We are a consumer toy brand and have our products made under contract. We want a remote-control transforming toy robot for children from six years, to fill the gap between our plain radio-controlled cars and our costly programmable robots.

1. Volume is 60,000 a year. The aim is 16 US dollars ex works, without the handset.
2. It has two forms, an upright warrior and a low pod. It changes between them by itself on command, within 4 seconds each way, and keeps either form with the power off.
3. All sizes are with the arms at rest. Standing it is at most 330 mm high, folded at most 190 mm. In both forms it fits a footprint 270 mm wide and 230 mm deep. It weighs at most 950 g.
4. Its lit eyes look forward in both forms.
5. In both forms it drives forward and back and turns on the spot, on hard indoor floors, at 0.25 m/s or more.
6. A child can set the arms by hand, and they stay where they are put.
7. Children will press it down and block the fold with a hand. Nothing may break, and the robot must not keep pushing.
8. It runs on a rechargeable 3.7 V supply for at least half an hour of play. It charges from our stock 5 V lead, which ends in a 3.5 x 1.35 mm DC plug.
9. It answers our 2.4 GHz handset, which we buy separately, and a touch on its back. It plays speech and music.
10. It must pass EN 71, ASTM F963 and EN 62115. The battery may be reached only with a tool.

## Design

**What the brief loads**

I work at the mass limit: 950 g weighs 9.3 N. Three cases matter: raising the body from the pod, driving on a hard floor, and a child working against the fold. The third sets the strength of the gears and links.

**Getting from 299 mm down to 190 mm**

The standing robot is 299 mm high. If it only bowed at the hips, the hip axis would stay at 168 mm, and the back's fins would stand 56 mm above it: 224 mm, too high. If it lay down, it would be 299 mm long against 230 mm.

So the legs fold too. The feet stay flat, the shins lie back 87°, the knees bend 58.5° and the torso pitches 118° on the thighs. The hip axis drops to 110 mm, and the fins end at about 166 mm. The pod is about 202 mm deep.

The torso has then pitched about 90°, which would turn the eyes to the floor. The chest is therefore a separate body that turns back 91° about the shoulder axis. The head dives into it and the hood becomes a canopy.

**One motor for the whole fold**

A motor at every leg joint would need six gearboxes and their control. The price aim rules that out. One motor in the pelvis turns a 5 mm hexagonal steel shaft through both thighs, and links do the rest:

- The shin link, from foot to thigh, bends the knee as the ankle turns.
- The thigh link, from shin to a crank on the torso, ties the hip to the knee.
- The waist link, from thigh to a rocker, turns the chest through two equal toothed sectors.

The leg links are PA6-GF30 for stiffness. The waist links are acetal.

**Torque at the hip**

At the mass limit about 550 g sits above the hips. The hip axis rises 58 mm and the shoulder axis 111 mm, so I take 85 mm: 0.55 × 9.81 × 0.085 / 2.06 rad = 0.22 N m on average. I estimate the peak at 0.38 N m, still to be tested.

The train is 20 × 3.6 × 4.4 × 3 = 950:1. A 130-size motor giving 1.8 mN m at 6,500 rpm, with a third passed on, yields about 0.55 N m. The hip turns at 41°/s, so 118° takes 2.9 s.

The first stage is a worm with a lead angle of 4.8°. An all-spur train would waste less, but the robot's weight could run it backward and it would need a brake. The worm should hold without power.

**When a child pushes back**

The stalled motor could put 1 N m on the hip. A spring-loaded dog clutch sits after the worm, so it also yields when the robot is pressed down. Its spring gives 39 N with the dogs lifted, on 55° ramps at 5.5 mm radius: 39 / tan 55° × 5.5 × 3 = 0.45 N m at the hip without friction. With friction I expect 0.72 N m, within 0.57 to 1.06. The controller also cuts the motor on a block or after six seconds.

Limit switches slow the motor near each end. A lug in the hip gear then meets a rib in the torso.

**Standing without a wobble**

Every link needs play, and play would let the standing robot rock. Each shin has a lip that rests on the foot's tower, and each knee has a pad. A torsion spring in each ankle holds them there: 1.3 N mm/° × 75° = 98 N mm. It winds up further in the pod and helps with the lift.

**Feet that drive and turn**

One drive motor with a steered wheel would need a steering mechanism. Two motors, one in each foot, steer by their difference in speed. A tie holds the feet side by side, 84 mm from middle to middle.

Three stages of 3.6 give 46.7:1. At 9,000 rpm the 28 mm tyre turns at 193 rpm, which is 0.28 m/s. Each wheel gives 0.025 N m, so both push with 2 × 0.025 / 0.014 = 3.6 N. Rolling at a tenth of the weight takes 0.9 N.

The heels touch about 113 mm behind the drive wheels, and fixed wheels there would scrub in a turn. Each heel has a swivelling castor. A peg under each toe, 0.6 mm off the floor, stops a forward pitch.

**Arms set by hand**

Shoulder and elbow each squeeze a rubber O-ring. Plain plastic friction would fade as the faces wear. The elbow has 45° between stops.

**Mouldings for 60,000 a year**

This volume pays for injection moulds. Shells are ABS with walls of mostly 2 mm and 1° of draft, split so that most draw in a straight line. The foot, helmet front, pelvis plate, forearm and castor fork need side cores. Foot, cuff, knee guard and leg links serve both sides from one mould.

Most sliding and toothed pieces are acetal. The motor pinions and some other gears are PA6. Lenses and visor are polycarbonate, tyres TPE.

The worm is turned brass. The clutch pin is cold headed, since its collar would waste bar. The hip shaft is sawn from hexagon bar and tapped at both ends.

**Bought parts and leads**

All three motors are the same type. A 600 mAh lithium cell over half an hour allows 1.2 A. Two drive motors at 0.75 W on the shaft and an assumed 50% efficiency draw 0.8 A.

Board and cell lie in the back pack, with a copper foil behind its skin for touch. The foot leads cross each joint close to its axis, so their length hardly changes. Leads to the pack have service loops, so they are plugged in with the pack 45 mm off.

**Assembly and service**

Gears, shaft and motor are laid into the right torso half, and the left half closes over them. Head, hood, chest and rockers follow, then the finished legs, the foot tie, the pack and the arms. The cell lies behind its own screwed cover, inside the screwed-on pack, and plugs into the board.

**Check against the brief**

1. Cost: not costed. Moulds, bought parts and assembly are to be priced against the 16 dollars before release. The single fold motor, the common motor type and the shared moulds serve it.
2. Change of form: not shown yet. The 2.9 s at full speed leaves 1.1 s of the 4 s for the creep to the stop, whose speed must be set to fit and timed both ways. Holding without power: to be tested. The worm locks only while its friction stays above about tan 4.8° = 0.08, and grease leaves little margin over that. If it slips, the worm needs a smaller lead angle or the motor a brake.
3. Size: met with the arms at rest, at 299 mm of 330 standing, about 166 mm of 190 folded and about 240 × 202 mm at most in plan, of 270 × 230. Arms raised by hand reach further. Mass: 750 g is the design figure, but the parts may come to about 830 g. Both are under 950 g; to be weighed.
4. Eyes forward: met, within 1.5° before play in the links (118 + 58.5 − 87 − 91).
5. Driving: met by calculation, 0.28 m/s against 0.25, at about four times the load of rolling. Turning on the spot is to be tested.
6. Arms: holding friction to be tested.
7. Abuse: to be tested. The top of the clutch's range lies above the motor's 1 N m, so a stiff clutch may not slip under the motor alone. The electronic cut-off must then act. Gear teeth and links are still to be calculated for the clutch's upper 1.06 N m, and the stops for a child's push against them, which the clutch doesn't limit.
8. Supply and plug: met, with a 3.7 V cell and a 5 V socket for the 3.5 × 1.35 mm plug. Half an hour of play: to be tested.
9. Radio, touch and sound: provided, to be tested.
10. Standards: to be tested. The cell is behind screws.

One tight place remains. The waist links pass behind the pack's wings with an estimated 0.6 mm at the end of their side play. I chose that to keep the wings close to the body, but it stays open: the moulding tolerances must be added up, and if they use the gap up, the wings must stand further out. A thinner link would gain little, as its screw's head is almost flush with it.

design.py (build123d, millimetres) builds the pieces and their assembly, and ends with product, the parts list, where each made piece names the folder of its shop programs. Its other words: bodies: what moves as one, the first standing still; joins: how the copies of a body hold; joints: a tree, each at 0 in the pose drawn; stops: copies that meet at the end of a range; loops: pins that close a linkage; couples: gears, screws, belts and cables; followers: pushed along until they touch; rolls: how it runs on the floor; springs: their two ends; cables: drawn only; order: each copy with the way it comes from, and how far; show: about six seconds of the product at work; along: threaded on before the wire is fixed; yearly: how many are made in a year; spec: the ratings, loads, sizes and flows of such a product; drives: what moves each axis. Part 1 of 4:

FILE: design.py
"""STRIKE, a radio-controlled toy robot that folds from a warrior into a pod.

One motor in the pelvis turns the hip shaft. Links in the shins and thighs lay the legs back while the torso, with head, hood,
pack and arms, pitches forward; the waist links keep the chest level, so that the head dives into it and the hood becomes a canopy.
A motor in each foot drives a wheel. The robot faces -y, +x is its left side; left pieces are drawn and right ones mirrored.
"""

import math
from bisect import bisect
from functools import cache
from itertools import accumulate, combinations

from build123d import *


# ---------------------------------------------------------------- sizes: all mouldings
WALL = 2
DRAFT = 1  # degrees, on walls
PIN_DRAFT, RIB_DRAFT = 0.6, 0.55  # degrees, on bosses and in bores; on ribs and seats
GAP = 0.3  # between mouldings that pass each other
CEMENT = 0.06  # bond line under a trim
LEAD_IN, END_PLAY = 0.5, 0.2  # chamfer where a piece enters another; beside a running gear
PEG_D, PEG_HOLE = 3, 3.1
SCREW_D, SCREW_HEAD_D, SCREW_HEAD_H = 2.6, 4.9, 2.16  # pan-head tapping screw for plastics
PILOT_D, PILOT_DRAFT, CLEAR_D, WELL_D = 2.08, 0.55, 2.8, 5.4  # its pilot, clearance hole and well
BOSS_D, WELL_BOSS_D, SCREW_SEAT = 5.2, 8.2, 3
STUD_D, STUD_LENGTH, WASHER_T = 4.6, 3.3, 0.5  # stud of a link's eye, under an ISO 7089 M2.5 washer
WIDE_WASHER = 3.2, 9, 0.8  # ISO 7093 M3

# ---------------------------------------------------------------- sizes: axes and links, as (y, z)
LEG_X = 42
ANKLE, KNEE, HIP, SHOULDER = (-5, 60), (-5, 110), (2, 168), (17, 237)
FOOT_PIN, THIGH_PIN = (2.5, 51), (8.5, 100.5)  # ends of the shin link
SHIN_PIN, CRANK_PIN = (9, 119.5), (-4.5, 175)  # ends of the thigh link
WAIST_PIN, ROCKER_PIN = (-15, 175), (17, 199.5)  # ends of the waist link
ROCKER_ANGLE = -80  # from the shoulder axis to the rocker's
HIP_SWING, KNEE_SWING, ANKLE_SWING, CHEST_SWING = 118, 58.5, 87, 91
JOURNAL_BORE = 8.55  # ankle and knee run on the shin's screw bosses
SEATED = 0.08  # a bore of the leg lies so far off its pin's axis, toward where weight and spring press it
LINK_T, LINK_W, LINK_PLAY = 3, 4.6, 0.2
KNEE_EYE, CRANK_EYE, FOOT_EYE = (4.8, 8), (4.1, 6.6), (4, 7.4)  # diameters of pin and eye at the links' ends
ANKLE_STOP_Z = 73.1  # the shin's back wall ends here, and meets the tower just past the fold
ANKLE_LIP, KNEE_STOP, STOP_W = (-12.08, 43.6), (7, 12, 124), 3  # standing stops: (y, z) of the shin's lip on the tower; (y, y, z) of the thigh's pad on the shin
ANKLE_SPRING_WIRE, ANKLE_SPRING_D, ANKLE_SPRING_COILS, ANKLE_SPRING_PITCH = 1.2, 12, 7, 1.25  # 1.3 N mm a degree
ANKLE_SPRING_X, ANKLE_SPRING_LEGS, ANKLE_SPRING_PRELOAD = -8.2, (11, 17), 75  # where its coil starts; to the foot and to the shin; degrees
ANKLE_SPRING_PEG, FOOT_PIN_X = (3.6, 14.5), (-11, 15)  # the shin's peg, across and above the ankle; ends of the pin that the other leg lies on
SHIN_LINK_X = 11.1  # outboard of the leg's middle

# ---------------------------------------------------------------- sizes: gears as (module, teeth, shift)
PINION, SPUR = (0.5, 10, 0.4), (0.5, 36, -0.4)
WORM_WHEEL, CLUTCH_GEAR = (0.5, 20, 0), (0.5, 44, 0)
CLUTCH_PINION, HIP_GEAR = (0.8, 10, 0.4), (0.8, 30, 0)
SECTOR = (1, 20, 0)
BACKLASH, DEDENDUM, ROOT_ROUND = 0.2, 1.25, 0.25  # modules: in a pair; below the pitch circle; height of the rounded root
GEAR_PIN_D, GEAR_BORE, GEAR_SEAT = 2, 1.95, 2.1  # a bore that is pressed on a knurl, and one that runs
GEAR_FACE, PINION_FACE, AXLE_GEAR_FACE = 2.5, 3.6, 3
GATE_R, GATE_WELL_D, GATE_WELL_DEPTH = 4, 2.4, 0.6  # a foot gear's pin gate, and the well that it lies in
WORM_PITCH_D, WORM_D, WORM_ROOT_D, WORM_LENGTH, WORM_BORE = 6, 7, 4.7, 9, 2  # lead angle 4.8 degrees: it locks itself
WORM_LEAD, WORM_GROOVE = math.pi * WORM_WHEEL[0], 0.4  # the groove's width at its root
MOTOR_D, MOTOR_FLATS, MOTOR_LENGTH, MOTOR_NOSE_D, MOTOR_TAIL_D, MOTOR_SHAFT = 20, 15, 25, 6, 10, 9.5  # 130 size

# ---------------------------------------------------------------- sizes: foot, x from the leg's middle
SOLE_Z, FOOT_TOP = 8, 36
FOOT = [(28.2, -45, 8), (0, -56.5, 8), (28.2, 55, 8), (25.4, -40.5, 32.7), (0, -50.9, 32.7), (25.03, -24, 36), (25.03, 42, 36)]
TOE_RIB = [(7, -57, 8), (0, -59.5, 8), (6.44, -51.5, 36), (0, -54, 36), (6.37, -28.5, 39.5), (6.54, -27.5, 31), (7, -40, 8)]  # no narrower at the sole
TOE_WINDOWS = [[(7.5, 9.4), (13.2, 9.4), (10.5, 30.5), (7.2, 30.5)], [(15.4, 9.4), (19.4, 9.4), (16.5, 30.5), (12.6, 30.5)],
               [(21.9, 9.4), (25.4, 9.4), (22.7, 30.5), (19.1, 30.5)]]
TOE_BACKING, TOE_REBATE = [(25.85, 9.1), (23.3, 30.8)], [(-28, -41.8), (0, -53.2), (28, -41.8)]  # the insert's, and its seat in the sole
TOE_PEG_Y, TOE_PEG_D, TOE_PEG_Z = -54, 5, 0.6
HEEL_Y, HEEL_D, HEEL_TOP_D, HEEL_TOP, HEEL_DOME_D, HEEL_DOME_H = 88, 28, 21, 30, 15, 6.5
HEEL_NECK = [(10, 46, 8), (10, 82, 8), (8.5, 46, 23), (8.5, 82, 23)]
HEEL_WHEEL_D, HEEL_WHEEL_W, CASTOR_TRAIL = 12, 4, 3.5  # a castor swivels in each heel post
CASTOR_RIM, CASTOR_DECK, CASTOR_HOLE_D = (21.6, 10.3), (18.4, 14.3), 19.4  # as (diameter, z); the sole's hole keeps the rim in
KINGPIN_D, KINGPIN_TOP, CASTOR_CHEEK = 3.8, 25.6, (2.3, 4)
TOWER, TOWER_HALF = [(-12.3, 33), (-11.5, 66.5, 6.3), (2.5, 66.5, 6.3), (8.5, 52, 4), (9, 33)], 7  # carries the ankle
TOWER_WIRE_Y, PLUG_WINDOW = 1.7, (5.4, 4)  # a foot's plug passes the windows of tower and thigh
FOOT_SCREWS = [(0, -41), (16, 36), (-16, 36), (0, 66)]
DISC_AT, DISC_D, DISC_X, HUB_D = (4, 38), 37, 31, 44
DISC_GROOVE = [(-19, -3), (-5, -3), (3, 2.5), (19, 2.5)]
HUB_PEGS, DISC_PEGS = [(-8, -12), (8, -12)], [(-10, -5), (10, -5)]  # from the disc's middle
ARCH_D, ARCH_X, ARCH_SPAN = 55, 21.6, 152
AXLE_Y, AXLE_Z, TYRE_W, RIM_D, TYRE_BORE = -22, 14, 8, 22, 21.3
GEAR_ROOM, WHEEL_ROOM = (8.3, 18.8), 5.6
MOTOR_FACE_X, GEAR_PLANE_X, GEAR_STEP, PIN_END_X = 5.5, 9.3, 3, 20.5
IDLER_RIB = (-2.2, 1.7)  # along y from an idler's pin: the rib that keeps the gear in its plane
COVER_SCREWS, TIE_SCREWS = [(-13, -12), (13, 23)], [(-22, -5), (-15, -5)]
TIE = [(4.6, -21, 2), (14, -9.6, 4), (31.5, -9.6, 2.5), (31.5, -0.4, 2.5), (19, -0.4, 4), (19, 17, 2.5), (12, 17, 2.5), (5, 6, 1)]
TIE_Z, TIE_FLOOR, TIE_RIM, TIE_WEBS_Y = 2.4, 5.6, 2, (-8.65, -1.35)  # its two webs run from foot to foot

# ---------------------------------------------------------------- sizes: leg, x from the leg's middle
SHIN = [(-15.8, 43, 2), (-17.2, 76, 40), (-14.5, 98, 9), (7, 98, 5), (15, 88, 8), (15, 44.5, 14)]
SHIN_SIDE = [(-9, 46, 1), (-10, 75, 40), (-8, 91.5, 5), (6, 91.5, 3), (12, 85, 6), (12, 47, 11)]
SHIN_NECK, SHIN_FRONT_HALF, SHIN_HALF = [(-13, 88), (-12.4, 107), (2.4, 107), (4.5, 88)], 17.8, 21
KNUCKLE_D, KNUCKLE_HALF, KNEE_CAP_D, KNEE_CAP_X = 24, 20, 17, 17.4
SHIN_NECK_WALL = 3.4  # front and back, where the knee's stop bends it
KNEE_NOTCH = [(17, 9.3), (21.5, 8), (27.5, 4.2), (31.8, 3.9)]  # (radius, half width) that the knee guard sweeps
TONGUE, TONGUE_HALF = [(-15, 99, 3), (6.3, 98.7, 11), (6.3, 114, 6), (2, 123, 2), (2, 132), (-15, 132)], 9
THIGH = [(-13.5, 124, 2), (-13.5, 180.7, 11), (17, 180.7, 14), (14, 124.5, 3)]
THIGH_SIDE, THIGH_RIDGE_X = [(-12.6, 125, 2), (-12.6, 175, 8), (15.5, 175, 11), (12.8, 125.5, 3)], 4
THIGH_HALF = 15.5
THIGH_MUSCLE = [(112, -12.5, -1, -6, 6, 2.6, 0), (119, -14.6, 0, -8.6, 8.6, 2.6, 0), (127, -18, 1, -12.3, 12.3, 2.6, 0),
                (140, -20.5, 2, -14, 14, 2.6, 0), (150, -21, 2, -14.3, 14.3, 2.6, 0), (169, -21, 2, -14.3, 14.3, 2.6, 0)]
THIGH_PLATE = [(-12.4, 125.4, 3), (-12.4, 164, 3), (-5.5, 168, 1), (-4.5, 174.2, 3), (11, 174.2, 7), (10.5, 127.4, 3), (2, 127.4), (-0.5, 125.4)]
THIGH_PLATE_X, THIGH_SEAM_Z = 21.5, 131
THIGH_SCREWS, THIGH_WIRE, CRANK_PAD = [(9, 148), (-8, 140)], (11.6, 165), (-30, 60)  # the last, in degrees, backs the crank
KNEE_GUARD = [(6.5, 118, 1.5), (9, 106, 30), (7.6, 94, 14), (3.6, 87.5, 2)]
KNEE_TAB, KNEE_GUARD_Y, KNEE_GUARD_PEG_Z = [(3.4, 81.5), (3.4, 91), (-3.4, 91), (-3.4, 81.5)], (-15, -21), 108
SHAFT_THREAD, SHAFT_TAP_DRILL, SHAFT_THREAD_DEPTH, SHAFT_HOLE_DEPTH, SHAFT_END_D = 2.5, 2.05, 7.5, 9.6, 4.4  # M2.5, in a chamfered end
HEX_AF, HEX_HALF, HEX_FIT = 5, 54, 0.04  # the hip shaft, and its play at the narrowest place of a hub
CRANK_AF, CRANK_FIT, CRANK_D, CRANK_BORE, CRANK_X = 9, 0.06, 10.6, 6.3, (15.4, 37.2, 40.2)  # its bore clears the shaft's corners

# ---------------------------------------------------------------- sizes: torso and fold drive
PELVIS, PELVIS_HALF, PELVIS_ROUND = [(-14.2, 131, 13), (50, 131, 10), (50, 212, 10), (8, 212, 10), (-14.2, 187, 10)], 20, 9
PELVIS_SEAM_Z, SEAM_SIZE = 163, (0.6, 0.35)  # width and depth of a moulded seam
PELVIS_BACK = [(-30, 125), (22, 125), (35.5, 138.5, 8), (35.5, 220), (-30, 220)]
TORSO, TORSO_HALF = [(3, 186, 3), (35.5, 186), (35.5, 241.4), (-2.5, 241.4), (-20, 233.2), (-20, 226), (-4, 212), (-4, 196, 3)], 26
NECK, NECK_HALF, HEAD_SCREWS_Z = [(-14, 230), (-2, 230), (-2, 281, 2), (-14, 281, 2)], 6, (256, 275)
SLEEVE_D, SLEEVE_X, SPIGOT_D, SPIGOT_X = 13, 55, 8.4, 60.6  # shoulder journal
SPIGOT_KEY_AF, SPIGOT_END_X = 6.4, 63  # its hexagonal end keeps the cap, and so its screw, from turning
TORSO_SCREWS = [(27.5, 142), (-3, 187), (24, 227), (0, 226)]
PACK_SCREWS, FLANGE_Y, FLANGE_Z, FLANGE_X = [(23.3, 143), (23.3, 178.5)], (32.6, 35), (139, 240), 30.4
FOOT_NOTCH, LAMP_NOTCH = (27, 185.5, 189.5), (30.2, 206.5, 209.5)  # (y, z, z): open to the back, so that leads are laid into the closed torso
LAMP_CLIP, COLLAR_NOTCH = (5.8, 226), (1.8, 228, 231)  # pins for an eye's leads; half width and heights of the notch for the collar's
WIRE_CLIP, WIRE_CLIP_PITCH, BOARD_WINDOW_Z = (6.5, 155), 4.2, (188.4, 238)  # two pins grip a foot's leads close to the hip axis
HOOD_SCREW, HOOD_EAR_Y, HOOD_SHELF_Z = (27, 249), (15.6, 20), 256  # the hood bears on each ear with a boss and a shelf
HOOD_EAR = [(0, 243), (0, 245), (16, 246), (21, 257.2), (29.4, 257), (29.6, 243)]
CLUTCH_ANGLE, IDLER_ANGLE, WHEEL_ANGLE = -97, -37, 56  # from each shaft of the fold train to the next
FOLD_PIN_X, WHEEL_X, IDLER_X = (-8, 14), (-1.4, 1.4, 8.1), (-1.9, 5, 7.8)  # ends of the fixed pins; faces of worm wheel and idler
HIP_GEAR_X, HIP_WEB, HIP_POCKET_R = (-12.8, -4.9), 2.6, 8.9
HIP_JOURNAL_D, HIP_JOURNAL_X, HIP_BEARING_D = 8.6, (9.6, 14), 12.6  # the hubs of hip gear and switch cam, and the torso's bosses that they run in
HIP_LUG, HIP_STOP_SPAN = (150, 180), 24  # degrees: the lug in the hip gear's pocket, and each rib that it meets
CLUTCH_PIN_D, CLUTCH_PIN_HALF, CLUTCH_COLLAR_X = 3, 17.5, (11.8, 13)
CLUTCH_CLIP = 2.3, 6, 0.6  # DIN 6799 2.3: groove, outside, thickness
CLUTCH_PINION_X, CLUTCH_GEAR_X = (-12.4, -4.4, -2.4), (-1.6, 0.6, 3.9, 7)  # teeth, flange, its face; face, spring's seat, teeth, hub
DOGS, DOG_R, DOG_H, DOG_RAMP, DOG_FLANGE_D = 8, (4.5, 6.5), 0.7, 55, 14.6  # greased
CLUTCH_SPRING = dict(wire=1, outer=7.4, active_coils=6, free_length=16.6, fitted_length=11.2)  # 35 N, and 39 N with the dogs lifted
SWITCH_ANGLES, CAM_D, CAM_LOBE_R, SWITCH_R, SWITCH_X = (55, 135), 11, 7.2, 8.3, 5.5
CAM_X, CAM_RAMP, CAM_JAW = 5.4, 1.8, 1.5  # its inner face; length of the lobes' lead-in, and of its jaw in the hip gear's hub
SWITCH_SIZE, SWITCH_HOLES, PLUNGER_FREE_R = (6.2, 8.2, 2.7), 2, 6.3  # sub-miniature snap switch
SHELF = [(-2, 186.2), (10, 186.2), (10, 188), (-2, 188)]  # keeps the leads' slack off the gears
SPEAKER_AT, SPEAKER_D, SPEAKER_T, JACK_AT = (16, 203), 27, 4.5, (19.5, 131)
SPEAKER_HOLES = [(0, 1), (4, 6), (8, 10)]  # (radius, count)
SECTOR_X, ROCKER_X, ROCKER_BORE, ROCKER_HUB_D = (34.6, 39.4), 44.2, 7.5, 11.2
SHROUD_X, SHROUD_R = (40.4, 41.9), 10.9  # over the rocker's teeth, clear of the end play
WAIST_LINK = [WAIST_PIN, (-10.5, 182), (1, 187), ROCKER_PIN]
WAIST_LINK_PLAN, WAIST_LINK_W, WAIST_EYE_D = [(-9, 29.3), (-2, 34), (10, 44.5)], 7, 9  # (y, x) of its inner face
WAIST_TOP_W = 6  # across the link's upper end, which passes behind the pack's wing

# ---------------------------------------------------------------- sizes: chest
CHEST = {0: [(-59.3, 194), (-57.5, 208), (-51.5, 222.5), (-38, 231), (-20, 238), (4, 244.5)],
         22: [(-55.5, 196), (-54.3, 210), (-49, 222.3), (-37, 231), (-20, 238), (4, 244.5)],
         41: [(-51, 199), (-50, 212), (-45.5, 222.5), (-35, 231), (-19, 238), (4, 244)],
         48: [(-36, 202), (-35.5, 211), (-33.5, 219), (-28, 226), (-17, 232), (4, 237.5)]}
CHEST_FLOOR, CHEST_HALF = {0: 177, 22: 186, 41: 197.5, 48: 200.5}, 47  # z of the floor, were it to run to the back
CHEST_BACK = [(-10, 160), (-10, 231), (-2, 235.5), (-2, 260), (30, 260), (30, 160)]
TIER = [(15.4, -39), (21, -36.5), (26, -25), (26.3, -6), (15, -6)]  # the lower tier under each side of the chest, in plan
TIER_FLOOR = [(-42, 186.2), (-8, 181.5)]  # in the pod its rear edge lies over the shin, which bears a hand on the nose
HEAD_SWEEP = [(67.3, 9), (60.5, 23), (48, 33), (25, 34.3)]  # (radius about the shoulder axis, half width) that collar, head and hood sweep
EYE_FRAME = 1.4  # round the lens's sunken face
EYE, EYE_LAMP = [(15.8, 201.5), (15.8, 207), (30, 215), (34.8, 215.2), (34, 206), (31.5, 202.7)], (27.5, 208)
KEEL, KEEL_PEGS_Z = [(195, 11.4, -58.8, -65), (209, 9.4, -58.3, -62.4), (222.2, 7.4, -52.6, -55.4)], (200, 210)  # (z, half width, y of the edges, y of the ridge)
LUG, LUG_X, LUG_SCREW = [(-34.5, 186), (-34.5, 168.5, 4.5), (-25, 168.5, 4.5), (-25, 186), (-29.7, 186.1)], (11, 14.5), (-29.7, 173.2)
PLATE_Y, BRACKET_X = -14.2, 8.7  # back of the pelvis plate, and the ends of the bosses that it is screwed to
BUCKLE = [(PLATE_Y, 187), (-39, 186.6), (-44.7, 181.5, 2), (-44.8, 166, 14), (-29, 152.5), (PLATE_Y, 151)]
GROIN = [(PLATE_Y, 158), (-29, 158), (-28.6, 132.5, 16), (PLATE_Y, 125.5)]
GROIN_PLATE = [(PLATE_Y, 157), (-26.3, 156), (-26, 134.5, 14), (PLATE_Y, 128)]
BUCKLE_HALF, GROIN_HALF, GROIN_PLATE_HALF = 10.8, 8, 12.6
BLOCK = [(-1.8, 228.6), (25.4, 228.6, 8.3), (25.4, 247.3, 1), (-1.8, 247.3, 1)]
BLOCK_SCREWS, BLOCK_TAB_Y, BLOCK_TONGUE_X = [(38.7, 223.5), (38.7, 207)], (-14, -11.5), (41.5, 44.4)
BLOCK_ROOT = [(-2.2, 228.2), (3, 228.2), (3, 235), (-2.2, 235)]  # where the tongue joins the block
COLLAR_AT, COLLAR_TILT, COLLAR_T = (-24, 234), 25, 2.4
COLLAR = [(31.8, 28), (31.8, -3, 8), (22, -15.5, 8), (8.4, -23, 5)]
COLLAR_TRIM = [(24.5, 19), (24.5, 0), (6.6, -18.7)]
COLLAR_LAMP_Z, LAMP_BORE, LAMP_WINDOW_D = -5.2, 3.1, 2.6  # a lamp shines into the trim's front from below

# ---------------------------------------------------------------- sizes: head, hood and pack
HELMET_SEAM_Y, HELMET_WALL, VISOR_DEPTH, VISOR_GAP = 2, 2.6, 1.4, 0.2
HELMET = [(230, -9, 9, -27, 8, 2.2, 2), (237, -14, 14, -30, 12, 2.2, 2), (245, -20, 20, -31.5, 17, 2.3, 2), (254, -23.8, 23.8, -31.3, 21, 2.4, 2),
          (263, -25, 25, -30, 23, 2.4, 2), (289.5, -24.5, 24.5, -28.5, 23, 2.4, 2)]
HELMET_DOME = 22
VISOR = [(5, 248.4), (11.7, 249, 10), (18, 253, 12), (21.9, 263.5), (20, 271.5, 4), (13.8, 276.5), (8.2, 268)]
VISOR_RECESS = [*VISOR[:3], (23, 263.5), (20.8, 271.5, 4), *VISOR[5:]]  # runs out at the sides and leaves no lip there
VISOR_SEAM = [(11, 261.5), (11.6, 276)]
VISOR_END = [(-20.4, 245), (-20.4, 255.5), (-18, 259.5), (-15.5, 263.5), (-16.3, 271), (-18, 273), (-18, 280)]  # blunts its edge, and the recess ends with it
BROW = [(7.8, 268.3), (13.6, 276.8), (13.4, 287), (8.5, 289.5), (7.6, 282), (4.5, 277.5)]
CHIN = [(4.6, 248.2), (6.4, 242.5), (6.9, 234.4)]
CHEEK = [(13, 240.5), (14, 245), (19.2, 250), (22.8, 259), (23.4, 256), (21.6, 250), (17.8, 244)]
CHEEK_VENTS, VENT_SIZE, VENT_SLANT = [(21.8, -10, 253.8), (20.9, -11.2, 251.7), (19.8, -12.4, 249.6)], (6, 1.1), -37  # middle of each floor
TEMPLE = [(14.6, 277.2), (14.4, 283), (20, 277.5), (23.4, 270.6), (21.4, 270.2), (20.6, 272.6)]
PAD_END = [(-18.5, 241), (-22, 244.8), (-15.8, 249.8), (-15.6, 252.5), (-11.2, 258), (-12.6, 270), (-13.6, 272.8), (-16.6, 274.3), (-19, 277.4),
           (-11.5, 283)]  # blunts the front edges of cheek and temple
EAR_Z, EAR_D, EAR_X, EAR_STEM_D = 266.5, 17, 26, 8
HOOD, HOOD_BASE, HOOD_WALL = [(33.4, 230), (32.4, 279.5, 14), (22, 292.5, 16), (8, 299.3, 12)], 244, 2.4
HOOD_ROWS = [(-8, 1, 299.5), (10, 0.992, 297.5), (25, 0.975, 292), (38, 0.93, 280), (46, 0.76, 263), (49.5, 0.45, 247)]  # (y, share of the width, top)
HOOD_RIM, HOOD_STEP = [(6, 225), (5.5, 246), (1.5, 279), (-6, 301)], (4, 1.4)  # the step inside the rim: how far back, and the wall before it
PANE_EDGE, PANE_BROW = [(44, 236), (42.5, 252), (37.7, 266), (30, 275.3), (22.6, 279.7)], [(19.3, 286), (14.6, 294.7), (13, 303)]
PACK, PACK_Y = [(33, 126, 12), (33, 260, 12), (-33, 260, 12), (-33, 126, 12)], (30, 50)
PACK_TOP = 243.8
WING, WING_Y = [(28, 138), (35, 118, 2), (54, 118, 2), (54, 221, 2), (47, 228), (28, 228)], 48.3
WING_EDGE = [(38.5, 112), (39.5, 156, 30), (23, 176, 6), (23, 212), (32, 224), (32, 250)]
PACK_BLOCK, PACK_BLOCK_Y = [(28, 224), (46, 224), (46, 243, 1.5), (28, 243)], 45
FIN = [(0, -7, 7, -6, 6, 3.5, 0), (12, -7.2, 7.2, -8.5, 8.5, 3.5, 0),
       (35, -7.4, 7.4, -10, 10, 3.5, 0), (60, -7, 7, -8, 8, 3.5, 0), (83, -5.6, 5.6, -4.5, 4.5, 3.5, 0)]
FIN_BASE, FIN_BASE_H = [(2, 8.8), (45, 9, 200), (78, 7.6, 3), (84, 4, 2)], 3  # half of its plan
FIN_AT, FIN_PEGS = (44.5, 120), (22, 52)
BUTTON_Z, BUTTON_SIZE, BUTTON_TOP, BUTTON_TRAVEL = 214, (10, 8), 55, 1.5
BUTTON_POCKET, BUTTON_POCKET_DEPTH = [(7.5, 208, 1.5), (7.5, 222, 1.5)], 0.8
BOARD_Y, BOARD_T, BOARD_SIZE, BOARD_Z, BOARD_HOLES = 36, 1.6, (56, 52), 212, [(19, -14), (-19, -14), (19, 21), (-19, 21)]
SERIES = {"XH": (2.5, 7), "PH": (2, 6), "ZH": (1.5, 4.5), "PicoBlade": (1.25, 4.2)}  # pitch and height of their sockets
# Series, pins and middle on the board. Only the two eyes, which light together, have the same plug
SOCKETS = {"charge": ("XH", 2, -13, 1.5), "fold": ("PH", 2, 0, -6.5), "left foot": ("ZH", 2, 19.5, -7), "right foot": ("ZH", 3, -19, -7), "limits": ("ZH", 4, 8.5, 1.5),
           "left lamp": ("PicoBlade", 2, 19.5, 7.5), "right lamp": ("PicoBlade", 2, -19.5, 8), "collar": ("PicoBlade", 3, -8.5, -6.5), "speaker": ("PicoBlade", 4, 18.5, 1)}
CELL_SOCKET, FOIL_PAD = (-4, -22.3), (18, -22.5)  # the cell's 3-pin PH plugs in from below, on the board's back
POWER_PINS, POWER_PIN_HOLE = [(x, y) for y in (2.5, -2.5) for x in (-2, 0, 2)], 0.9  # of the 7 x 7 push switch
MOTOR_TAB_X, MOTOR_TAB_LENGTH = 7.2, 2.4
CELL_SIZE, CELL_Z, FOIL_D, FOIL_Z = (40, 6.5, 25), 160.8, 16, 186
CELL_ROOM, CELL_WALL, CELL_SCREW_X, CELL_NOTCH_X = 0.6, 1.4, 25.6, -14  # the cover over the cell, and where its leads come out

# ---------------------------------------------------------------- sizes: arm, from the middle of the shoulder drum
ARM_AT, ARM_SPLAY = (76, 7, 241), 15
DRUM, DRUM_HALF = [(-33.5, -29.5, 27), (32, -29.5, 27), (32, 25.5, 27), (-33.5, 25.5, 27)], 15.5
DRUM_CROWN, DRUM_RIB = {1: (0.9, 2.6, 7), -1: (0.35, 1.2, 5.5)}, [(0, -30), (37, -30, 26), (37, 8, 2), (0, 8)]  # how far each half falls in
DRUM_BAND, DRUM_RIB_HALF = (4, 13), 6
UPPER_ARM, UPPER_ARM_HALF, ARM_PLATE_X = [(8, -38), (8, -8), (-24, -8)], 11, 12.4
ARM_PLATES = [[(-9, -20), (-10, -38, 2), (-2, -43, 2), (8.6, -37, 2), (9, -20)], [(-12, -48, 2), (-9, -68, 2), (9, -70, 2), (13, -45.5, 2), (0, -47.5, 2)]]
ARM_SCREWS, BEZEL_PEGS = [(-7, 8), (-5, -11)], [(-6.5, 0), (6.5, 0)]
ELBOW, ELBOW_R, FOREARM_PITCH, ELBOW_SWING = (-5.4, -56.8), 17, 25, 45
ELBOW_BOSS_D, ELBOW_BORE, ELBOW_X = 11.5, 6.1, (3, 4.1, 4.9, 6.5)  # tongue's face, ring's seat, stud's end, screw's seat
ELBOW_RING, SHOULDER_RING, RING_SQUEEZE = (6, 1.5), (9, 1.5), 0.3  # O-rings as (bore, cord), whose friction holds an arm where it is set
BEZEL = [(16, 15, 6), (14, -22, 12)]
BEZEL_X, DOME_AT, DOME_D, DOME_H = (19.3, 22), (2, -4), 18.5, 3.6
BOSS_RIM_D, BOSS_NECK_D, BOSS_NECK_X, BOSS_SCREW_Y = 33, 17, (47.4, 51.5), 10.5
BOSS_SEAT = 3.2  # from the drum's inner face to the heads of the boss's screws
BOSS_HUB_D, BOSS_HUB_X, CAP_X = 12.4, 59.6, 64.6  # the ring lies between the end of the hub and the cap
CUFF_Y, CUFF_D, CUFF_WINDOWS, CUFF_WINDOW = (17.4, 19.8, 41.5), 46, 8, (10, 15.5)  # along the forearm: back, seam, front
CUFF_SCREW_Z, CUFF_BOSS_Y, HAND_X, GUARD_X, HAND_PEG_Z, GUARD_PEG_Z = 14, 22.4, -5.2, 9.5, 7, 10
GUARD = [(0, -18), (0, 18), (-16, 17, 20), (-34, 10, 9), (-34, -10, 9), (-16, -17, 20)]
BARREL_X, BARREL_Z, BARREL_D, BARREL_Y = 16.5, 5.2, 5.4, (-25, -45)
BARREL_HOLES, BARREL_HOLE_D = (4.5, 9, 13.5), 2.4  # from the tip
BREECH = [(-9, -7, 3), (-9, 7, 3), (-14, 9, 3), (-25, 9, 1), (-25, -9, 1), (-14, -9, 3)]
MUZZLE = [(10.6, 0), (10.8, 8), (11.9, 9), (12.1, 13.5), (10.8, 15), (9.1, 24.5), (8, 24.5), (7.8, 22)]  # (radius, distance from the cuff)
MUZZLE_RIB, MUZZLE_RIBS = [(13.6, 10), (13.6, 11.85), (17, 11.7), (23.8, 10.4), (23.8, 8.8)], 12
PALM = [(12, 0), (-1.8, 0), (-1.8, -6.5, 3), (5.8, -9.5, 1), (6.2, -17), (5, -23.8), (12, -24.8)]
FINGER = [(11.3, -16.5), (6.9, -18.2), (-5, -24.5, 2.4), (-3.8, -30.5, 2.4), (11.3, -28.2, 3.5)]
FINGER_ROOM = [(8.8, -20.4), (7.6, -20.8), (-1.2, -25.6), (-0.9, -27.4), (8.8, -25.8)]
THUMB = [(-1.4, -5), (-3, -11.5, 2), (-0.2, -13, 1), (0.2, -18.6, 1.8), (4, -17.2, 1.8), (3.4, -12.5, 1), (5, -8)]
FINGERS, FINGER_W, FINGER_STEP, FIST_KNUCKLE = 4, 4.6, 0.55, (8.6, -21.2)


# ---------------------------------------------------------------- sketching and forming features
def lean(depth, degrees=DRAFT):
    """How far a drafted wall leans over that depth."""
    return abs(depth) * math.tan(math.radians(degrees))


def polar(at, radius, degrees):
    return at[0] + radius * math.cos(math.radians(degrees)), at[1] + radius * math.sin(math.radians(degrees))


def bearing(a, b):
    """Direction from a to b, in degrees."""
    return math.degrees(math.atan2(b[1] - a[1], b[0] - a[0]))


def spot(axis, at, h):
    """The point at height h along the axis; at is (y, z) for "x", (x, z) for "y" and (x, y) for "z"."""
    a, b = at[0], at[1]
    return Vector({"x": (h, a, b), "y": (a, h, b), "z": (a, b, h)}[axis])


def both(half):
    """A whole outline from its right half."""
    return [*half, *((-p[0], *p[1:]) for p in reversed(half) if p[0])]


def oblong(a0, a1, b0, b1, r=0):
    return [(a0, b0, r), (a1, b0, r), (a1, b1, r), (a0, b1, r)]


def hexagon(at, flats, turn=0):
    return [polar(at, flats / math.sqrt(3), turn + 60 * k) for k in range(6)]


def strip(line, width):
    """The outline of a band along a line of points."""
    ways = [(Vector(*b) - Vector(*a)).normalized() for a, b in zip(line, line[1:])]
    mitres = [(u + v) / (1 + u.dot(v)) * width / 2 for u, v in zip([ways[0], *ways], [*ways, ways[-1]])]
    return [(p[0] - s * m.Y, p[1] + s * m.X) for s in (1, -1) for p, m in list(zip(line, mitres))[::s]]


def corners(outline, inset):
    """Each corner of an outline of (a, b[, radius]) that is moved in by inset: its arc's start, middle, end and centre."""
    points = [Vector(p[0], p[1]) for p in outline]
    hand = math.copysign(1, sum(a.cross(b).Z for a, b in zip(points, points[1:] + points[:1])))
    out = []
    for k, p in enumerate(points):
        u, v = (p - points[k - 1]).normalized(), (points[(k + 1) % len(points)] - p).normalized()
        mitre = Vector(-(u + v).Y, (u + v).X) / (1 + u.dot(v))
        p, turn = p + mitre * hand * inset, math.copysign(1, u.cross(v).Z)
        if len(outline[k]) < 3 or not outline[k][2]:
            out.append((p, p, p, None))
            continue
        r = max(outline[k][2] - inset * hand * turn, 0.2)
        reach, centre = r * abs(u.cross(v).Z) / (1 + u.dot(v)), p + mitre * turn * r
        out.append((p - u * reach, centre + (p - centre).normalized() * r, p + v * reach, centre))
    return out


def ring(axis, outline, h, inset=0.0):
    """The outline as a wire across the axis."""
    arcs, edges = corners(outline, inset), []
    for arc, onward in zip(arcs, arcs[1:] + arcs[:1]):
        start, middle, end, then = (spot(axis, tuple(p), h) for p in (*arc[:3], onward[0]))
        if arc[3] is not None:
            edges.append(Edge.make_three_point_arc(start, middle, end))
        edges.append(Edge.make_line(end, then))
    return Wire(edges)


def stack(axis, outline, *levels):
    """A solid along the axis through levels (h, inset) of one outline. A level (h, inset, h, inset) is reached by an arc through the second pair."""
    faces, way = [Face(ring(axis, outline, *levels[k][:2])) for k in (0, -1)], spot(axis, (0, 0), 1)
    for low, high in zip(levels, levels[1:]):
        steps = [low[:2], high[2:], high[:2]] if len(high) > 2 else [low[:2], high]
        rings = [(h, corners(outline, inset)) for h, inset in steps]
        for k in range(len(outline)):
            at = lambda corner, part: [spot(axis, tuple(r[corner % len(outline)][part]), h) for h, r in rings]
            start, middle, end, onward = at(k, 0), at(k, 1), at(k, 2), at(k + 1, 0)
            if len(steps) == 2:
                faces.append(Face(Wire.make_polygon([*end, *onward[::-1]])))
            else:
                faces.append(Face.extrude(Edge.make_three_point_arc(*end), onward[0] - end[0]))
            if rings[0][1][k][3] is None:
                continue
            centre = at(k, 3)
            if (centre[-1] - centre[0]).cross(way).length > 1e-6:
                faces.append(Face.make_surface_from_curves(*(Edge.make_three_point_arc(start[i], middle[i], end[i]) for i in (0, 1))))
                continue
            u, v = start[0] - centre[0], end[0] - centre[0]
            side = Edge.make_line(*start) if len(steps) == 2 else Edge.make_three_point_arc(*start)
            faces.append(Face.revolve(side, u.get_angle(v), Axis(centre[0], u.cross(v))))
    return Solid(Shell(faces))


def slab(axis, outline, root, tip, inset=0.0, draft=DRAFT, bevel=0.0, round=0.0):
    """A drafted extrusion that narrows from root to tip, with a bevelled or rounded edge there."""
    way, edge = math.copysign(1, tip - root), bevel or round
    top = inset + lean(abs(tip - root) - edge, draft)
    levels = [(root, inset), (tip - way * edge, top)]
    if edge:
        sag = edge * (1 - math.sqrt(0.5)) + 0.02 * edge
        levels.append((tip, top + edge, tip - way * sag, top + sag) if round else (tip, top + edge))
    return stack(axis, outline, *levels)


def prism(axis, outline, h0, h1, inset=0.0):
    return stack(axis, outline, (h0, inset), (h1, inset))


def turned(axis, at, profile):
    """A solid of revolution from a profile of (radius, h[, corner radius])."""
    frame = Plane(spot(axis, at, 0), x_dir=spot(axis, (1, 0), 0), z_dir=spot(axis, (0, 0), 1))
    return Solid.revolve(frame * Face(ring("y", profile, 0)), 360, Axis(frame.origin, frame.z_dir))


def post(axis, at, d, root, tip, draft=PIN_DRAFT):
    """A boss or core pin that is d across at its tip and grows toward its root."""
    return turned(axis, at, [(0, root), (d / 2 + lean(tip - root, draft), root), (d / 2, tip), (0, tip)])


def rod(axis, at, d, h0, h1):
    return post(axis, at, d, h0, h1, 0)


def funnel(axis, at, d, mouth, way, size=LEAD_IN):
    """The chamfer at the mouth of a bore that runs on along the axis (way = 1) or against it."""
    return turned(axis, at, [(0, mouth), (d / 2 + size, mouth), (d / 2 - 0.2, mouth + way * (size + 0.2)), (0, mouth + way * (size + 0.2))])


def spigot(axis, at, d, root, tip, draft=PIN_DRAFT, size=LEAD_IN):
    """A post with a chamfered tip."""
    return turned(axis, at, [(0, root), (d / 2 + lean(tip - root, draft), root), (d / 2, tip - math.copysign(size, tip - root)), (d / 2 - size, tip), (0, tip)])


def hex_socket(at, flats, mouth, floor, turn=0, draft=RIB_DRAFT):
    """A hexagonal hole along x with a chamfered mouth; it is flats across at its floor."""
    edge = mouth + math.copysign(LEAD_IN, floor - mouth)
    return stack("x", hexagon(at, flats, turn), (floor, 0), (edge, -lean(floor - edge, draft)), (mouth, -lean(floor - edge, draft) - 0.6 * LEAD_IN))


def fan(at, r0, r1, a0, a1, count=2):
    """The outline of a piece of a ring, between two radii and two angles."""
    return [polar(at, r, a0 + (a1 - a0) * k / count) for r, way in ((r0, 1), (r1, -1)) for k in range(count + 1)[::way]]


def faceted(half, inset=0.0, opening=None):
    """The convex body over points and their mirror images in x, with its faces moved in by inset; the face that looks toward opening moves out."""
    points, planes = [Vector(p) for p in both(half)], {}
    for a, b, c in combinations(points, 3):
        if (normal := (b - a).cross(c - a)).length > 1e-6:
            for n in (normal.normalized(), -normal.normalized()):
                if all((p - a).dot(n) < 0.02 for p in points) and all(n.dot(m) < 0.99998 for m, _ in planes.values()):
                    planes[len(planes)] = n, a
    solid = Solid.make_box(800, 800, 800, Plane((-400, -400, -400)))
    for n, a in planes.values():
        shift = 3 if opening and n.dot(Vector(opening)) > 0.99 else -inset
        solid = solid.split(Plane(a + n * shift, z_dir=n), Keep.BOTTOM)
    return solid


def wedge(half, back, front):
    """All within that half width at y = back; it narrows toward the front by the draft."""
    return prism("z", both([(half + lean(10), back + 10), (half - lean(back - front), front)]), 0, 320)


def flipped(shape):
    return shape.mirror(Plane.YZ)


def pilot_hole(axis, at, mouth, end):
    """A tapered hole for a tapping screw."""
    return post(axis, at, PILOT_D - 2 * lean(end - mouth, PILOT_DRAFT), mouth, end, PILOT_DRAFT)


def well(axis, at, seam, wall):
    """Boss and holes for a screw's head in a half shell, from its outer face at wall to the seam; the other half's boss enters it."""
    s = math.copysign(1, wall - seam)
    seat = seam + s * SCREW_SEAT
    holes = [post(axis, at, WELL_D, wall + 3 * s, seat), rod(axis, at, CLEAR_D, seam, seat), rod(axis, at, BOSS_D + 0.2, seam, seam + s)]
    return post(axis, at, WELL_BOSS_D, wall - s, seam), holes


def pilot(axis, at, tip, wall, floor=1.4):
    """Boss and pilot hole for a screw's thread, from the outer face at wall to the boss's tip."""
    s = math.copysign(1, wall - tip)
    return post(axis, at, BOSS_D, wall - s, tip), [pilot_hole(axis, at, tip, tip + s * min(abs(wall - tip) - floor, 8 * PILOT_D))]


def teeth(gear, at=(0, 0), turn=0.0, backlash=BACKLASH):
    """The face of an involute gear, 20 degrees, with rounded roots, across x at x = 0, with a tooth at the angle turn."""
    m, z, shift = gear
    base, root, tip = m * z / 2 * math.cos(math.radians(20)), m * (z / 2 - DEDENDUM + shift), m * (z / 2 + 1 + shift - 0.1 * (shift > 0))
    involute = lambda r: math.tan(a := math.acos(min(base / r, 1))) - a
    half = lambda r: math.degrees((math.pi / 2 + 2 * shift * math.tan(math.radians(20)) - backlash / 2) / z + involute(m * z / 2) - involute(r))
    fillet_top, edges = root + m * ROOT_ROUND, []
    foot = max(base, fillet_top)
    for k in range(z):
        point = lambda r, side, step=0: spot("x", polar(at, r, turn + 360 * (k + step) / z + side * half(r)), 0)
        flank = [foot, (foot + tip) / 2, tip]
        edges += [Edge.make_three_point_arc(*(point(r, side) for r in flank)) for side in (-1, 1)]
        edges += [Edge.make_line(point(tip, -1), point(tip, 1)), Edge.make_three_point_arc(point(fillet_top, 1), point(root, 0, 0.5), point(fillet_top, -1, 1))]
        edges += [Edge.make_line(point(fillet_top, side), point(foot, side)) for side in (-1, 1) if fillet_top < base]
    return Face(Wire(edges))


def spur(gear, x0, x1, **options):
    return Solid.extrude(teeth(gear, **options).translate((x0, 0, 0)), (x1 - x0, 0, 0))


def centres(a, b):
    """Shifted teeth stand a little closer than their shift asks: the load parts them by the bearings' play."""
    return a[0] * ((a[1] + b[1]) / 2 + 0.7 * (a[2] + b[2]))


def meshed(gear, turn, other, line):
    """The angle of a tooth of the other gear, which lies in the direction line and meshes with this one."""
    return line + 180 + 180 / other[1] - (turn - line) * gear[1] / other[1]


def section(x, y0, y1, z0, z1, n, mid, slope, side):
    """Half an outline across X at x: y0 to y1 wide at height mid, reaching z1 (side 1) or z0 (side -1). n: 2 an ellipse, 3 full."""
    y, half, high = (y0 + y1) / 2, (y1 - y0) / 2, (z1 if side > 0 else z0) - mid
    slant = min(slope * abs(high), 0.6 * half)
    turns = [k * math.pi / 200 for k in range(201)]
    rise = [abs(math.sin(t)) ** (2 / n) if 0 < k < 200 else 0 for k, t in enumerate(turns)]
    fine = [Vector(x, y + (half - slant * r) * math.copysign(abs(math.cos(t)) ** (2 / n), math.cos(t)), mid + high * r) for t, r in zip(turns, rise)]
    run = [0, *accumulate((b - a).length for a, b in zip(fine, fine[1:]))]
    spots = [(bisect(run, s := run[-1] * k / 12) - 1, s) for k in range(1, 12)]
    points = [fine[0], *(fine[i] + (fine[i + 1] - fine[i]) * ((s - run[i]) / (run[i + 1] - run[i])) for i, s in spots), fine[-1]]
    ways = [Vector(0, -slant, way * high).normalized() * (run[-1] / 12) for way in (1, -1)]
    return Wire([Edge.make_spline(points, ways, parameters=list(range(13)), scale=False), Edge.make_line((x, y0, mid), (x, y1, mid))])


def even(rows, count=18):
    """Rows at even steps, on curves that pass through the given ones and never overshoot them."""
    steps = [math.hypot(b[0] - a[0], max(abs(v - u) for u, v in zip(a[1:5], b[1:5]))) for a, b in zip(rows, rows[1:])]
    rates = [[(v - u) / h for u, v in zip(a, b)] for a, b, h in zip(rows, rows[1:], steps)]
    slopes = [rates[0], *([2 * p * q / (p + q) if p * q > 0 else 0 for p, q in zip(a, b)] for a, b in zip(rates, rates[1:])), rates[-1]]
    out = []
    for i in range(count):
        s, k = i * sum(steps) / (count - 1), 0
        while k < len(steps) - 1 and s > steps[k]:
            s, k = s - steps[k], k + 1
        t, h = s / steps[k], steps[k]
        out.append([(1 + 2 * t) * (1 - t) ** 2 * a + t * (1 - t) ** 2 * h * p + t * t * (3 - 2 * t) * b + t * t * (t - 1) * h * q
                    for a, b, p, q in zip(rows[k], rows[k + 1], slopes[k], slopes[k + 1])])
    return out


def sculpted(rows, side, dome, frame, inset=0.0, past=0.0):
    """Half a smooth body along the frame's X through rows (x, y0, y1, z0, z1, n, mid), domed over that depth at its last row; its flat face lies past beyond mid."""
    rate = lambda k, i: (rows[min(k + 1, len(rows) - 1)][i] - rows[max(k - 1, 0)][i]) / (rows[min(k + 1, len(rows) - 1)][0] - rows[max(k - 1, 0)][0])
    *shank, (x, y0, y1, z0, z1, n, mid) = [(r[0], *(r[i] + inset * math.hypot(1, rate(k, i)) * (1 if i % 2 else -1) for i in range(1, 5)), *r[5:])
                                           for k, r in enumerate(rows)]
    y = (y0 + y1) / 2
    cap = [(x - dome + (dome - inset) * math.sqrt(1 - f * f), y + (y0 - y) * f, y + (y1 - y) * f, mid + (z0 - mid) * f, mid + (z1 - mid) * f, n, mid)
           for f in (1, 0.99, 0.97, 0.93, 0.87, 0.8, 0.7, 0.6, 0.5, 0.4, 0.3, 0.2, 0.12)]
    rows = even([*shank, *cap])
    return Solid.make_loft([frame * section(*r[:6], r[6] - side * past, lean(1, 2), side) for r in rows])


ROCKER = polar(SHOULDER, centres(SECTOR, SECTOR), ROCKER_ANGLE)
CLUTCH = polar(HIP, centres(HIP_GEAR, CLUTCH_PINION), CLUTCH_ANGLE)
IDLER = polar(CLUTCH, centres(CLUTCH_GEAR, PINION), IDLER_ANGLE)
WHEEL = polar(IDLER, centres(SPUR, PINION), WHEEL_ANGLE)
WORM_Y, FOLD_MOTOR_Z = WHEEL[0] + (WORM_WHEEL[0] * WORM_WHEEL[1] + WORM_PITCH_D) / 2, WHEEL[1] + 7
FOOT_SHAFTS = [AXLE_Y + k * centres(SPUR, PINION) for k in range(4)]  # axle, two idlers, motor

CELL_FRONT = PACK_Y[1] - WALL - CELL_SIZE[1] - CELL_ROOM  # of the room in which the cell may swell
CRANK_ANGLE = bearing(HIP, CRANK_PIN)
ARM = Pos(ARM_AT) * Rot(0, -ARM_SPLAY, 0)
RIGHT_ARM = Pos(-ARM_AT[0], *ARM_AT[1:]) * Rot(0, ARM_SPLAY, 0)
FOREARM = Pos(0, *ELBOW) * Rot(FOREARM_PITCH, 0, 0)
ON_COLLAR = Pos(0, *COLLAR_AT) * Rot(COLLAR_TILT, 0, 0)
CUT, KEEP = Mode.SUBTRACT, Mode.INTERSECT


# ---------------------------------------------------------------- foot
@cache
def foot_wedge(inset=0.0):
    return faceted(FOOT, inset, (0, 0, -1) if inset else None)


def heel_post(inset=0.0):
    bottom = SOLE_Z - 3 * bool(inset)
    flare = (HEEL_D - HEEL_TOP_D) / 2 * (SOLE_Z - bottom) / (HEEL_TOP - SOLE_Z)
    return turned("z", (0, HEEL_Y), [(0, bottom), (HEEL_D / 2 + flare - inset, bottom),
                                     (HEEL_TOP_D / 2 - 0.85 * inset, HEEL_TOP - inset, 3 - inset), (0, HEEL_TOP - inset)])


def ankle_tower(inset=0.0):
    outline = [(y, z - 2 * inset * (z < FOOT_TOP), *r) for y, z, *r in TOWER]
    sides = both([(TOWER_HALF - inset + lean(40, PIN_DRAFT) - 0.2, 27), (TOWER_HALF - inset - 0.2, 67)])
    return prism("x", outline, -10, 10, inset) & prism("y", sides, -20, 20)


def foot_rooms(inset):
    return [foot_wedge(inset), faceted(TOE_RIB, inset, (0, 0, -1)), faceted(HEEL_NECK, inset, (0, 0, -1)), heel_post(inset)]


def toe_windows():
    return [[(s * x, z) for x, z in window] for window in TOE_WINDOWS for s in (1, -1)]


def foot_side_holes():
    """What the foot's side cores form, by the way they draw."""
    pegs = lambda s: [rod("x", (DISC_AT[0] + y, DISC_AT[1] + z), PEG_HOLE, s * 23, s * 60) for y, z in HUB_PEGS]
    tower = lambda s: [rod("x", polar(ANKLE, SEATED, 90), JOURNAL_BORE, s * 4, s * 60), rod("x", FOOT_PIN, FOOT_EYE[0] - 0.06, s * 4, s * 60)]
    windows = [slab("y", window, -80, -38.2, -lean(33, PIN_DRAFT), PIN_DRAFT) - foot_wedge(WALL + 0.2) for window in toe_windows()]
    return {"+X": pegs(1) + tower(1), "-X": pegs(-1) + tower(-1), "-Y": windows}


@cache
def make_foot(cored=True):
    with BuildPart() as foot:
        add([foot_wedge(), faceted(TOE_RIB), faceted(HEEL_NECK), heel_post(), ankle_tower()])
        add([*foot_rooms(WALL), ankle_tower(WALL)], mode=CUT)
        for at in FOOT_SCREWS:
            boss, holes = pilot("z", at, SOLE_Z + WALL, 37.5 if at[1] < 0 else FOOT_TOP if at[0] else HEEL_NECK[-1][2])
            add(boss)
            add(holes, mode=CUT)
        mouth, (wide, long) = CASTOR_DECK[1] + 0.6, PLUG_WINDOW
        add(post("z", (0, HEEL_Y), KINGPIN_D + 3.8, HEEL_TOP - 1, mouth))  # bearing of the castor
        add([post("z", (0, HEEL_Y), KINGPIN_D + 0.2, mouth, KINGPIN_TOP), funnel("z", (0, HEEL_Y), KINGPIN_D + 0.4, mouth, 1)], mode=CUT)
        add([rod("z", (0, HEEL_Y), PEG_HOLE, HEEL_TOP - 2.8, HEEL_TOP),
             slab("z", oblong(-wide / 2, wide / 2, TOWER_WIRE_Y - long / 2, TOWER_WIRE_Y + long / 2, 1), 70, 55, -lean(10, PIN_DRAFT), PIN_DRAFT)], mode=CUT)
        if cored:
            add(sum(foot_side_holes().values(), []), mode=CUT)
    return foot.part


def behind_toe(inset):
    """All that lies behind the toe's two faces, moved in by inset."""
    corner, middle, top = (Vector(FOOT[k]) for k in (0, 1, 4))
    face = Plane(middle, z_dir=(corner - middle).cross(top - middle)).offset(-inset)
    left = Solid.make_box(80, 60, 40, Plane((-40, -70, 0))).split(face, Keep.BOTTOM)
    return left & flipped(left)


@cache
def make_toe_insert():
    """The panels that stand in the six toe windows, on one backing."""
    with BuildPart() as insert:
        add(slab("y", both(TOE_BACKING), -36, -60, draft=PIN_DRAFT) & behind_toe(WALL + CEMENT))
        add([slab("y", window, -36, -60, 0.12, PIN_DRAFT) & behind_toe(0.5) for window in toe_windows()])
        add(behind_toe(WALL + 1.3), mode=CUT)
    return insert.part


def drive_rooms():
    """Gear room and motor room in a foot, as (plan, half height)."""
    (inner, outer), (_, second, first, motor) = GEAR_ROOM, FOOT_SHAFTS
    rib = lambda y, wall, face: [(wall, y + IDLER_RIB[0]), (face, y + IDLER_RIB[0]), (face, y + IDLER_RIB[1]), (wall, y + IDLER_RIB[1])]
    gears = [(inner, AXLE_Y - 10), (outer, AXLE_Y - 10), *rib(first, outer, GEAR_PLANE_X + GEAR_FACE + PINION_FACE + GAP), (outer, motor + 4), (inner, motor + 4),
             *rib(second, inner, GEAR_PLANE_X + GEAR_STEP - GAP)[::-1]]
    return [(gears, 9.8),
            (oblong(MOTOR_FACE_X - MOTOR_LENGTH - 0.25, MOTOR_FACE_X + 0.15, motor - MOTOR_D / 2 - 0.2, motor + MOTOR_D / 2 + 0.2), MOTOR_FLATS / 2 + 0.1)]


def drive_case(s):
    """The walls round a foot's gears and motor, below (-1) or above (1) their shafts, and the rooms and half bearings in them."""
    seam = SOLE_Z if s < 0 else AXLE_Z
    span = lambda plan: [extreme(p[k] for p in plan) for k in (0, 1) for extreme in (min, max)]
    tubs = [slab("z", oblong(*span(plan)), seam, AXLE_Z + s * (high + 1.6), -1.8) for plan, high in drive_rooms()]
    rim = [(-8.6, AXLE_Y - 4), (-5.7, AXLE_Y - 4), (-5.7, AXLE_Y + AXLE_Z + 1), (5.7, AXLE_Y + AXLE_Z + 1), (5.7, AXLE_Y - 11.9), (21.8, AXLE_Y - 11.9),
           (21.8, FOOT_SHAFTS[3] + 6), (7.6, FOOT_SHAFTS[3] + 6), (7.6, FOOT_SHAFTS[3] + 12.2), (-21.8, FOOT_SHAFTS[3] + 12.2), (-21.8, 0.3), (-8.6, 0.3)]
    rooms = [slab("z", plan, AXLE_Z, AXLE_Z + s * high) for plan, high in drive_rooms()]
    seats = [rod("x", (y, AXLE_Z), GEAR_SEAT, PIN_END_X - length - 0.1, PIN_END_X + 0.1) for y, length in zip(FOOT_SHAFTS, (28, 14, 14))]
    motor = (FOOT_SHAFTS[3], AXLE_Z)
    seats += [rod("x", motor, MOTOR_NOSE_D + 0.1, 0, GEAR_ROOM[0] + 1), rod("x", motor, MOTOR_TAIL_D + 0.1, -23, 0),
              prism("x", oblong(motor[0] - 8.6, motor[0] + 8.6, AXLE_Z - 1, AXLE_Z + 1), -23, -19)]
    return [*tubs, slab("z", rim, SOLE_Z + 1 if s < 0 else AXLE_Z, AXLE_Z if s < 0 else AXLE_Z + 3)], rooms + seats


@cache
def make_left_sole():
    walls, rooms = drive_case(-1)
    with BuildPart() as sole:
        add([room & prism("z", oblong(-40, 40, -70, 100), SOLE_Z + WALL, SOLE_Z + WALL + 1) for room in foot_rooms(WALL + 0.2)])
        plan = sole.faces().sort_by(Axis.Z)[0]
        add(Solid.extrude(plan, (0, 0, -WALL)), mode=Mode.REPLACE)
        add([*walls, *(post("z", at, BOSS_D, SOLE_Z + 1, AXLE_Z) for at in COVER_SCREWS),
             *(post("z", at, BOSS_D, SOLE_Z + 1, AXLE_Z + 1) for at in TIE_SCREWS)])
        add(turned("z", (0, TOE_PEG_Y), [(0, SOLE_Z), (TOE_PEG_D / 2, SOLE_Z), (TOE_PEG_D / 2 - 0.45, TOE_PEG_Z, 1.8), (0, TOE_PEG_Z)]))
        add([*rooms, post("z", (0, TOE_PEG_Y + 0.3), 1.6, SOLE_Z + WALL, 3), prism("z", strip(TOE_REBATE, 1.8), SOLE_Z + 1, SOLE_Z + WALL)], mode=CUT)
        add([prism("z", oblong(-WHEEL_ROOM + 0.5, WHEEL_ROOM - 0.5, AXLE_Y - AXLE_Z - 0.3, AXLE_Y + AXLE_Z + 0.3), SOLE_Z, SOLE_Z + WALL),
             rod("z", (0, HEEL_Y), CASTOR_HOLE_D, SOLE_Z, SOLE_Z + WALL)], mode=CUT)
        add([*(rod("z", at, CLEAR_D, SOLE_Z, SOLE_Z + WALL) for at in FOOT_SCREWS), *(pilot_hole("z", at, AXLE_Z, SOLE_Z) for at in COVER_SCREWS),
             *(pilot_hole("z", at, SOLE_Z, AXLE_Z + 1) for at in TIE_SCREWS)], mode=CUT)
    return sole.part


@cache
def make_left_gear_cover():
    walls, rooms = drive_case(1)
    with BuildPart() as cover:
        add([*walls, *(rod("z", at, 6.4, AXLE_Z, AXLE_Z + WALL) for at in COVER_SCREWS)])
        add([prism("z", oblong(-13, -8, COVER_SCREWS[0][1] - 2.5, COVER_SCREWS[0][1] + 2.5), AXLE_Z, AXLE_Z + WALL),
             prism("z", oblong(10.5, 15.5, 18, COVER_SCREWS[1][1]), AXLE_Z, AXLE_Z + WALL)])
        add([*rooms, *(rod("z", at, CLEAR_D, AXLE_Z, AXLE_Z + WALL) for at in COVER_SCREWS)], mode=CUT)
    return cover.part


@cache
def make_foot_tie():
    """Keeps the feet side by side."""
    with BuildPart() as tie:
        add(slab("z", both(TIE), SOLE_Z, TIE_Z))
        webs = [slab("z", oblong(-30, 30, y - TIE_RIM / 2, y + TIE_RIM / 2), TIE_FLOOR + 1, TIE_Z - 1, -lean(2)) for y in TIE_WEBS_Y]
        add(slab("z", both(TIE), TIE_Z, TIE_FLOOR, TIE_RIM - 0.2).cut(*webs), mode=CUT)
        add([post("z", (0, -10), 8, SOLE_Z, SOLE_Z + 1.5), *(slab("z", strip([(s * 5.5, -4), (s * 11.5, 8)], 1.4), SOLE_Z, SOLE_Z + 1) for s in (1, -1))])
        add([rod("z", (s * (LEG_X + x), y), CLEAR_D, TIE_Z, SOLE_Z) for x, y in TIE_SCREWS for s in (1, -1)], mode=CUT)
    return tie.part


def foot_flank():
    """All that lies inside the plane of the foot's side, seen from the ankle disc's middle."""
    slope = (FOOT[0][0] - FOOT[-1][0]) / (FOOT_TOP - SOLE_Z)
    x = lambda z: FOOT[0][0] + CEMENT - slope * (z + DISC_AT[1] - SOLE_Z)
    return prism("y", [(0, -40), (x(-40), -40), (x(40), 40), (0, 40)], -40, 40)


def hub_cone(inset=0.0):
    return turned("x", (0, 0), [(0, 20), (HUB_D / 2 + 0.2 - inset, 20), (HUB_D / 2 - inset, DISC_X - 4 - 0.4 * inset),
                                (DISC_D / 2 + 0.6 - 0.5 * inset, DISC_X - 1.4 - inset), (0, DISC_X - 1.4 - inset)])


@cache
def make_ankle_hub():
    with BuildPart() as hub:
        add(hub_cone())
        add([hub_cone(1.5), foot_flank()], mode=CUT)
        add([post("x", at, PEG_D - 0.1, DISC_X - 2, 23.6) for at in HUB_PEGS])
        add([rod("x", at, PEG_HOLE, 27, DISC_X) for at in DISC_PEGS], mode=CUT)
    return hub.part


@cache
def make_ankle_arch():
    r, inner = ARCH_D / 2, DISC_D / 2 + 0.7
    with BuildPart() as arch:
        add(turned("x", (0, 0), [(r, ARCH_X), (r - 0.2, 27), (inner, DISC_X - 0.1), (inner, 28.6), (r - WALL - 0.2, 25.8), (r - WALL, ARCH_X)]))
        add(hub_cone(-CEMENT), mode=CUT)
        add(slab("x", [(0, 0), *(polar((0, 0), 50, 90 + k * ARCH_SPAN / 2) for k in (-1, -0.4, 0.4, 1))], ARCH_X - 1, DISC_X + 1), mode=KEEP)
    return arch.part


@cache
def make_left_ankle_disc():
    with BuildPart() as disc:
        add(turned("x", (0, 0), [(0, DISC_X - 1.4), (DISC_D / 2, DISC_X - 1.4), (DISC_D / 2, DISC_X + 0.4, 0.8), (0, DISC_X + 0.4)]))
        add(prism("x", strip(DISC_GROOVE, 0.7), DISC_X, DISC_X + 1), mode=CUT)
        add([rod("x", at, PEG_D, DISC_X - 1, DISC_X - 4) for at in DISC_PEGS])
    return disc.part


def cap(d, high, peg):
    """A shallow dome on z = 0, cored from behind round its peg."""
    with BuildPart() as dome:
        with BuildSketch(Plane.XZ):
            with BuildLine():
                Polyline((0, high), (0, -2.5), (peg / 2, -2.5), (peg / 2, 0))
                if high > 4:
                    Polyline((peg / 2, 0), (peg / 2 + 0.1, high - 2.6), (d / 2 - 3, high / 3), (d / 2 - 1.8, 0), (d / 2, 0))
                else:
                    Line((peg / 2, 0), (d / 2, 0))
                EllipticalCenterArc((0, 0), d / 2, high, start_angle=0, arc_size=90)
            make_face()
        revolve(axis=Axis.Z)
    return dome.part


@cache
def make_heel_dome():
    return cap(HEEL_DOME_D, HEEL_DOME_H, PEG_D)


@cache
def make_drive_wheel():
    r, half = RIM_D / 2, TYRE_W / 2
    with BuildPart() as wheel:
        for s in (1, -1):
            add(turned("x", (0, 0), [(0, 0), (r, 0), (r - 0.06, s * half), (r - 1.6, s * half), (r - 1.7, s), (2.7, s), (2.6, s * half), (0, s * half)]))
        add([rod("x", (0, 0), GEAR_BORE, -half, half), *(funnel("x", (0, 0), GEAR_BORE, s * half, -s, GAP) for s in (1, -1))], mode=CUT)
    return wheel.part


@cache
def make_heel_wheel():  # crowned, and free on its axle
    r, half = HEEL_WHEEL_D / 2, HEEL_WHEEL_W / 2
    with BuildPart() as wheel:
        for s in (1, -1):
            add(turned("x", (0, 0), [(0, 0), (r, 0), (r - 0.05, s * half, 1.5), (0, s * half)]))
        add([rod("x", (0, 0), GEAR_SEAT, -half, half), *(funnel("x", (0, 0), GEAR_SEAT, s * half, -s, GAP) for s in (1, -1))], mode=CUT)
    return wheel.part


def castor_holes():
    return {"+X": [rod("x", (CASTOR_TRAIL, HEEL_WHEEL_D / 2), GEAR_BORE, -CASTOR_CHEEK[1] - 1, 40)]}
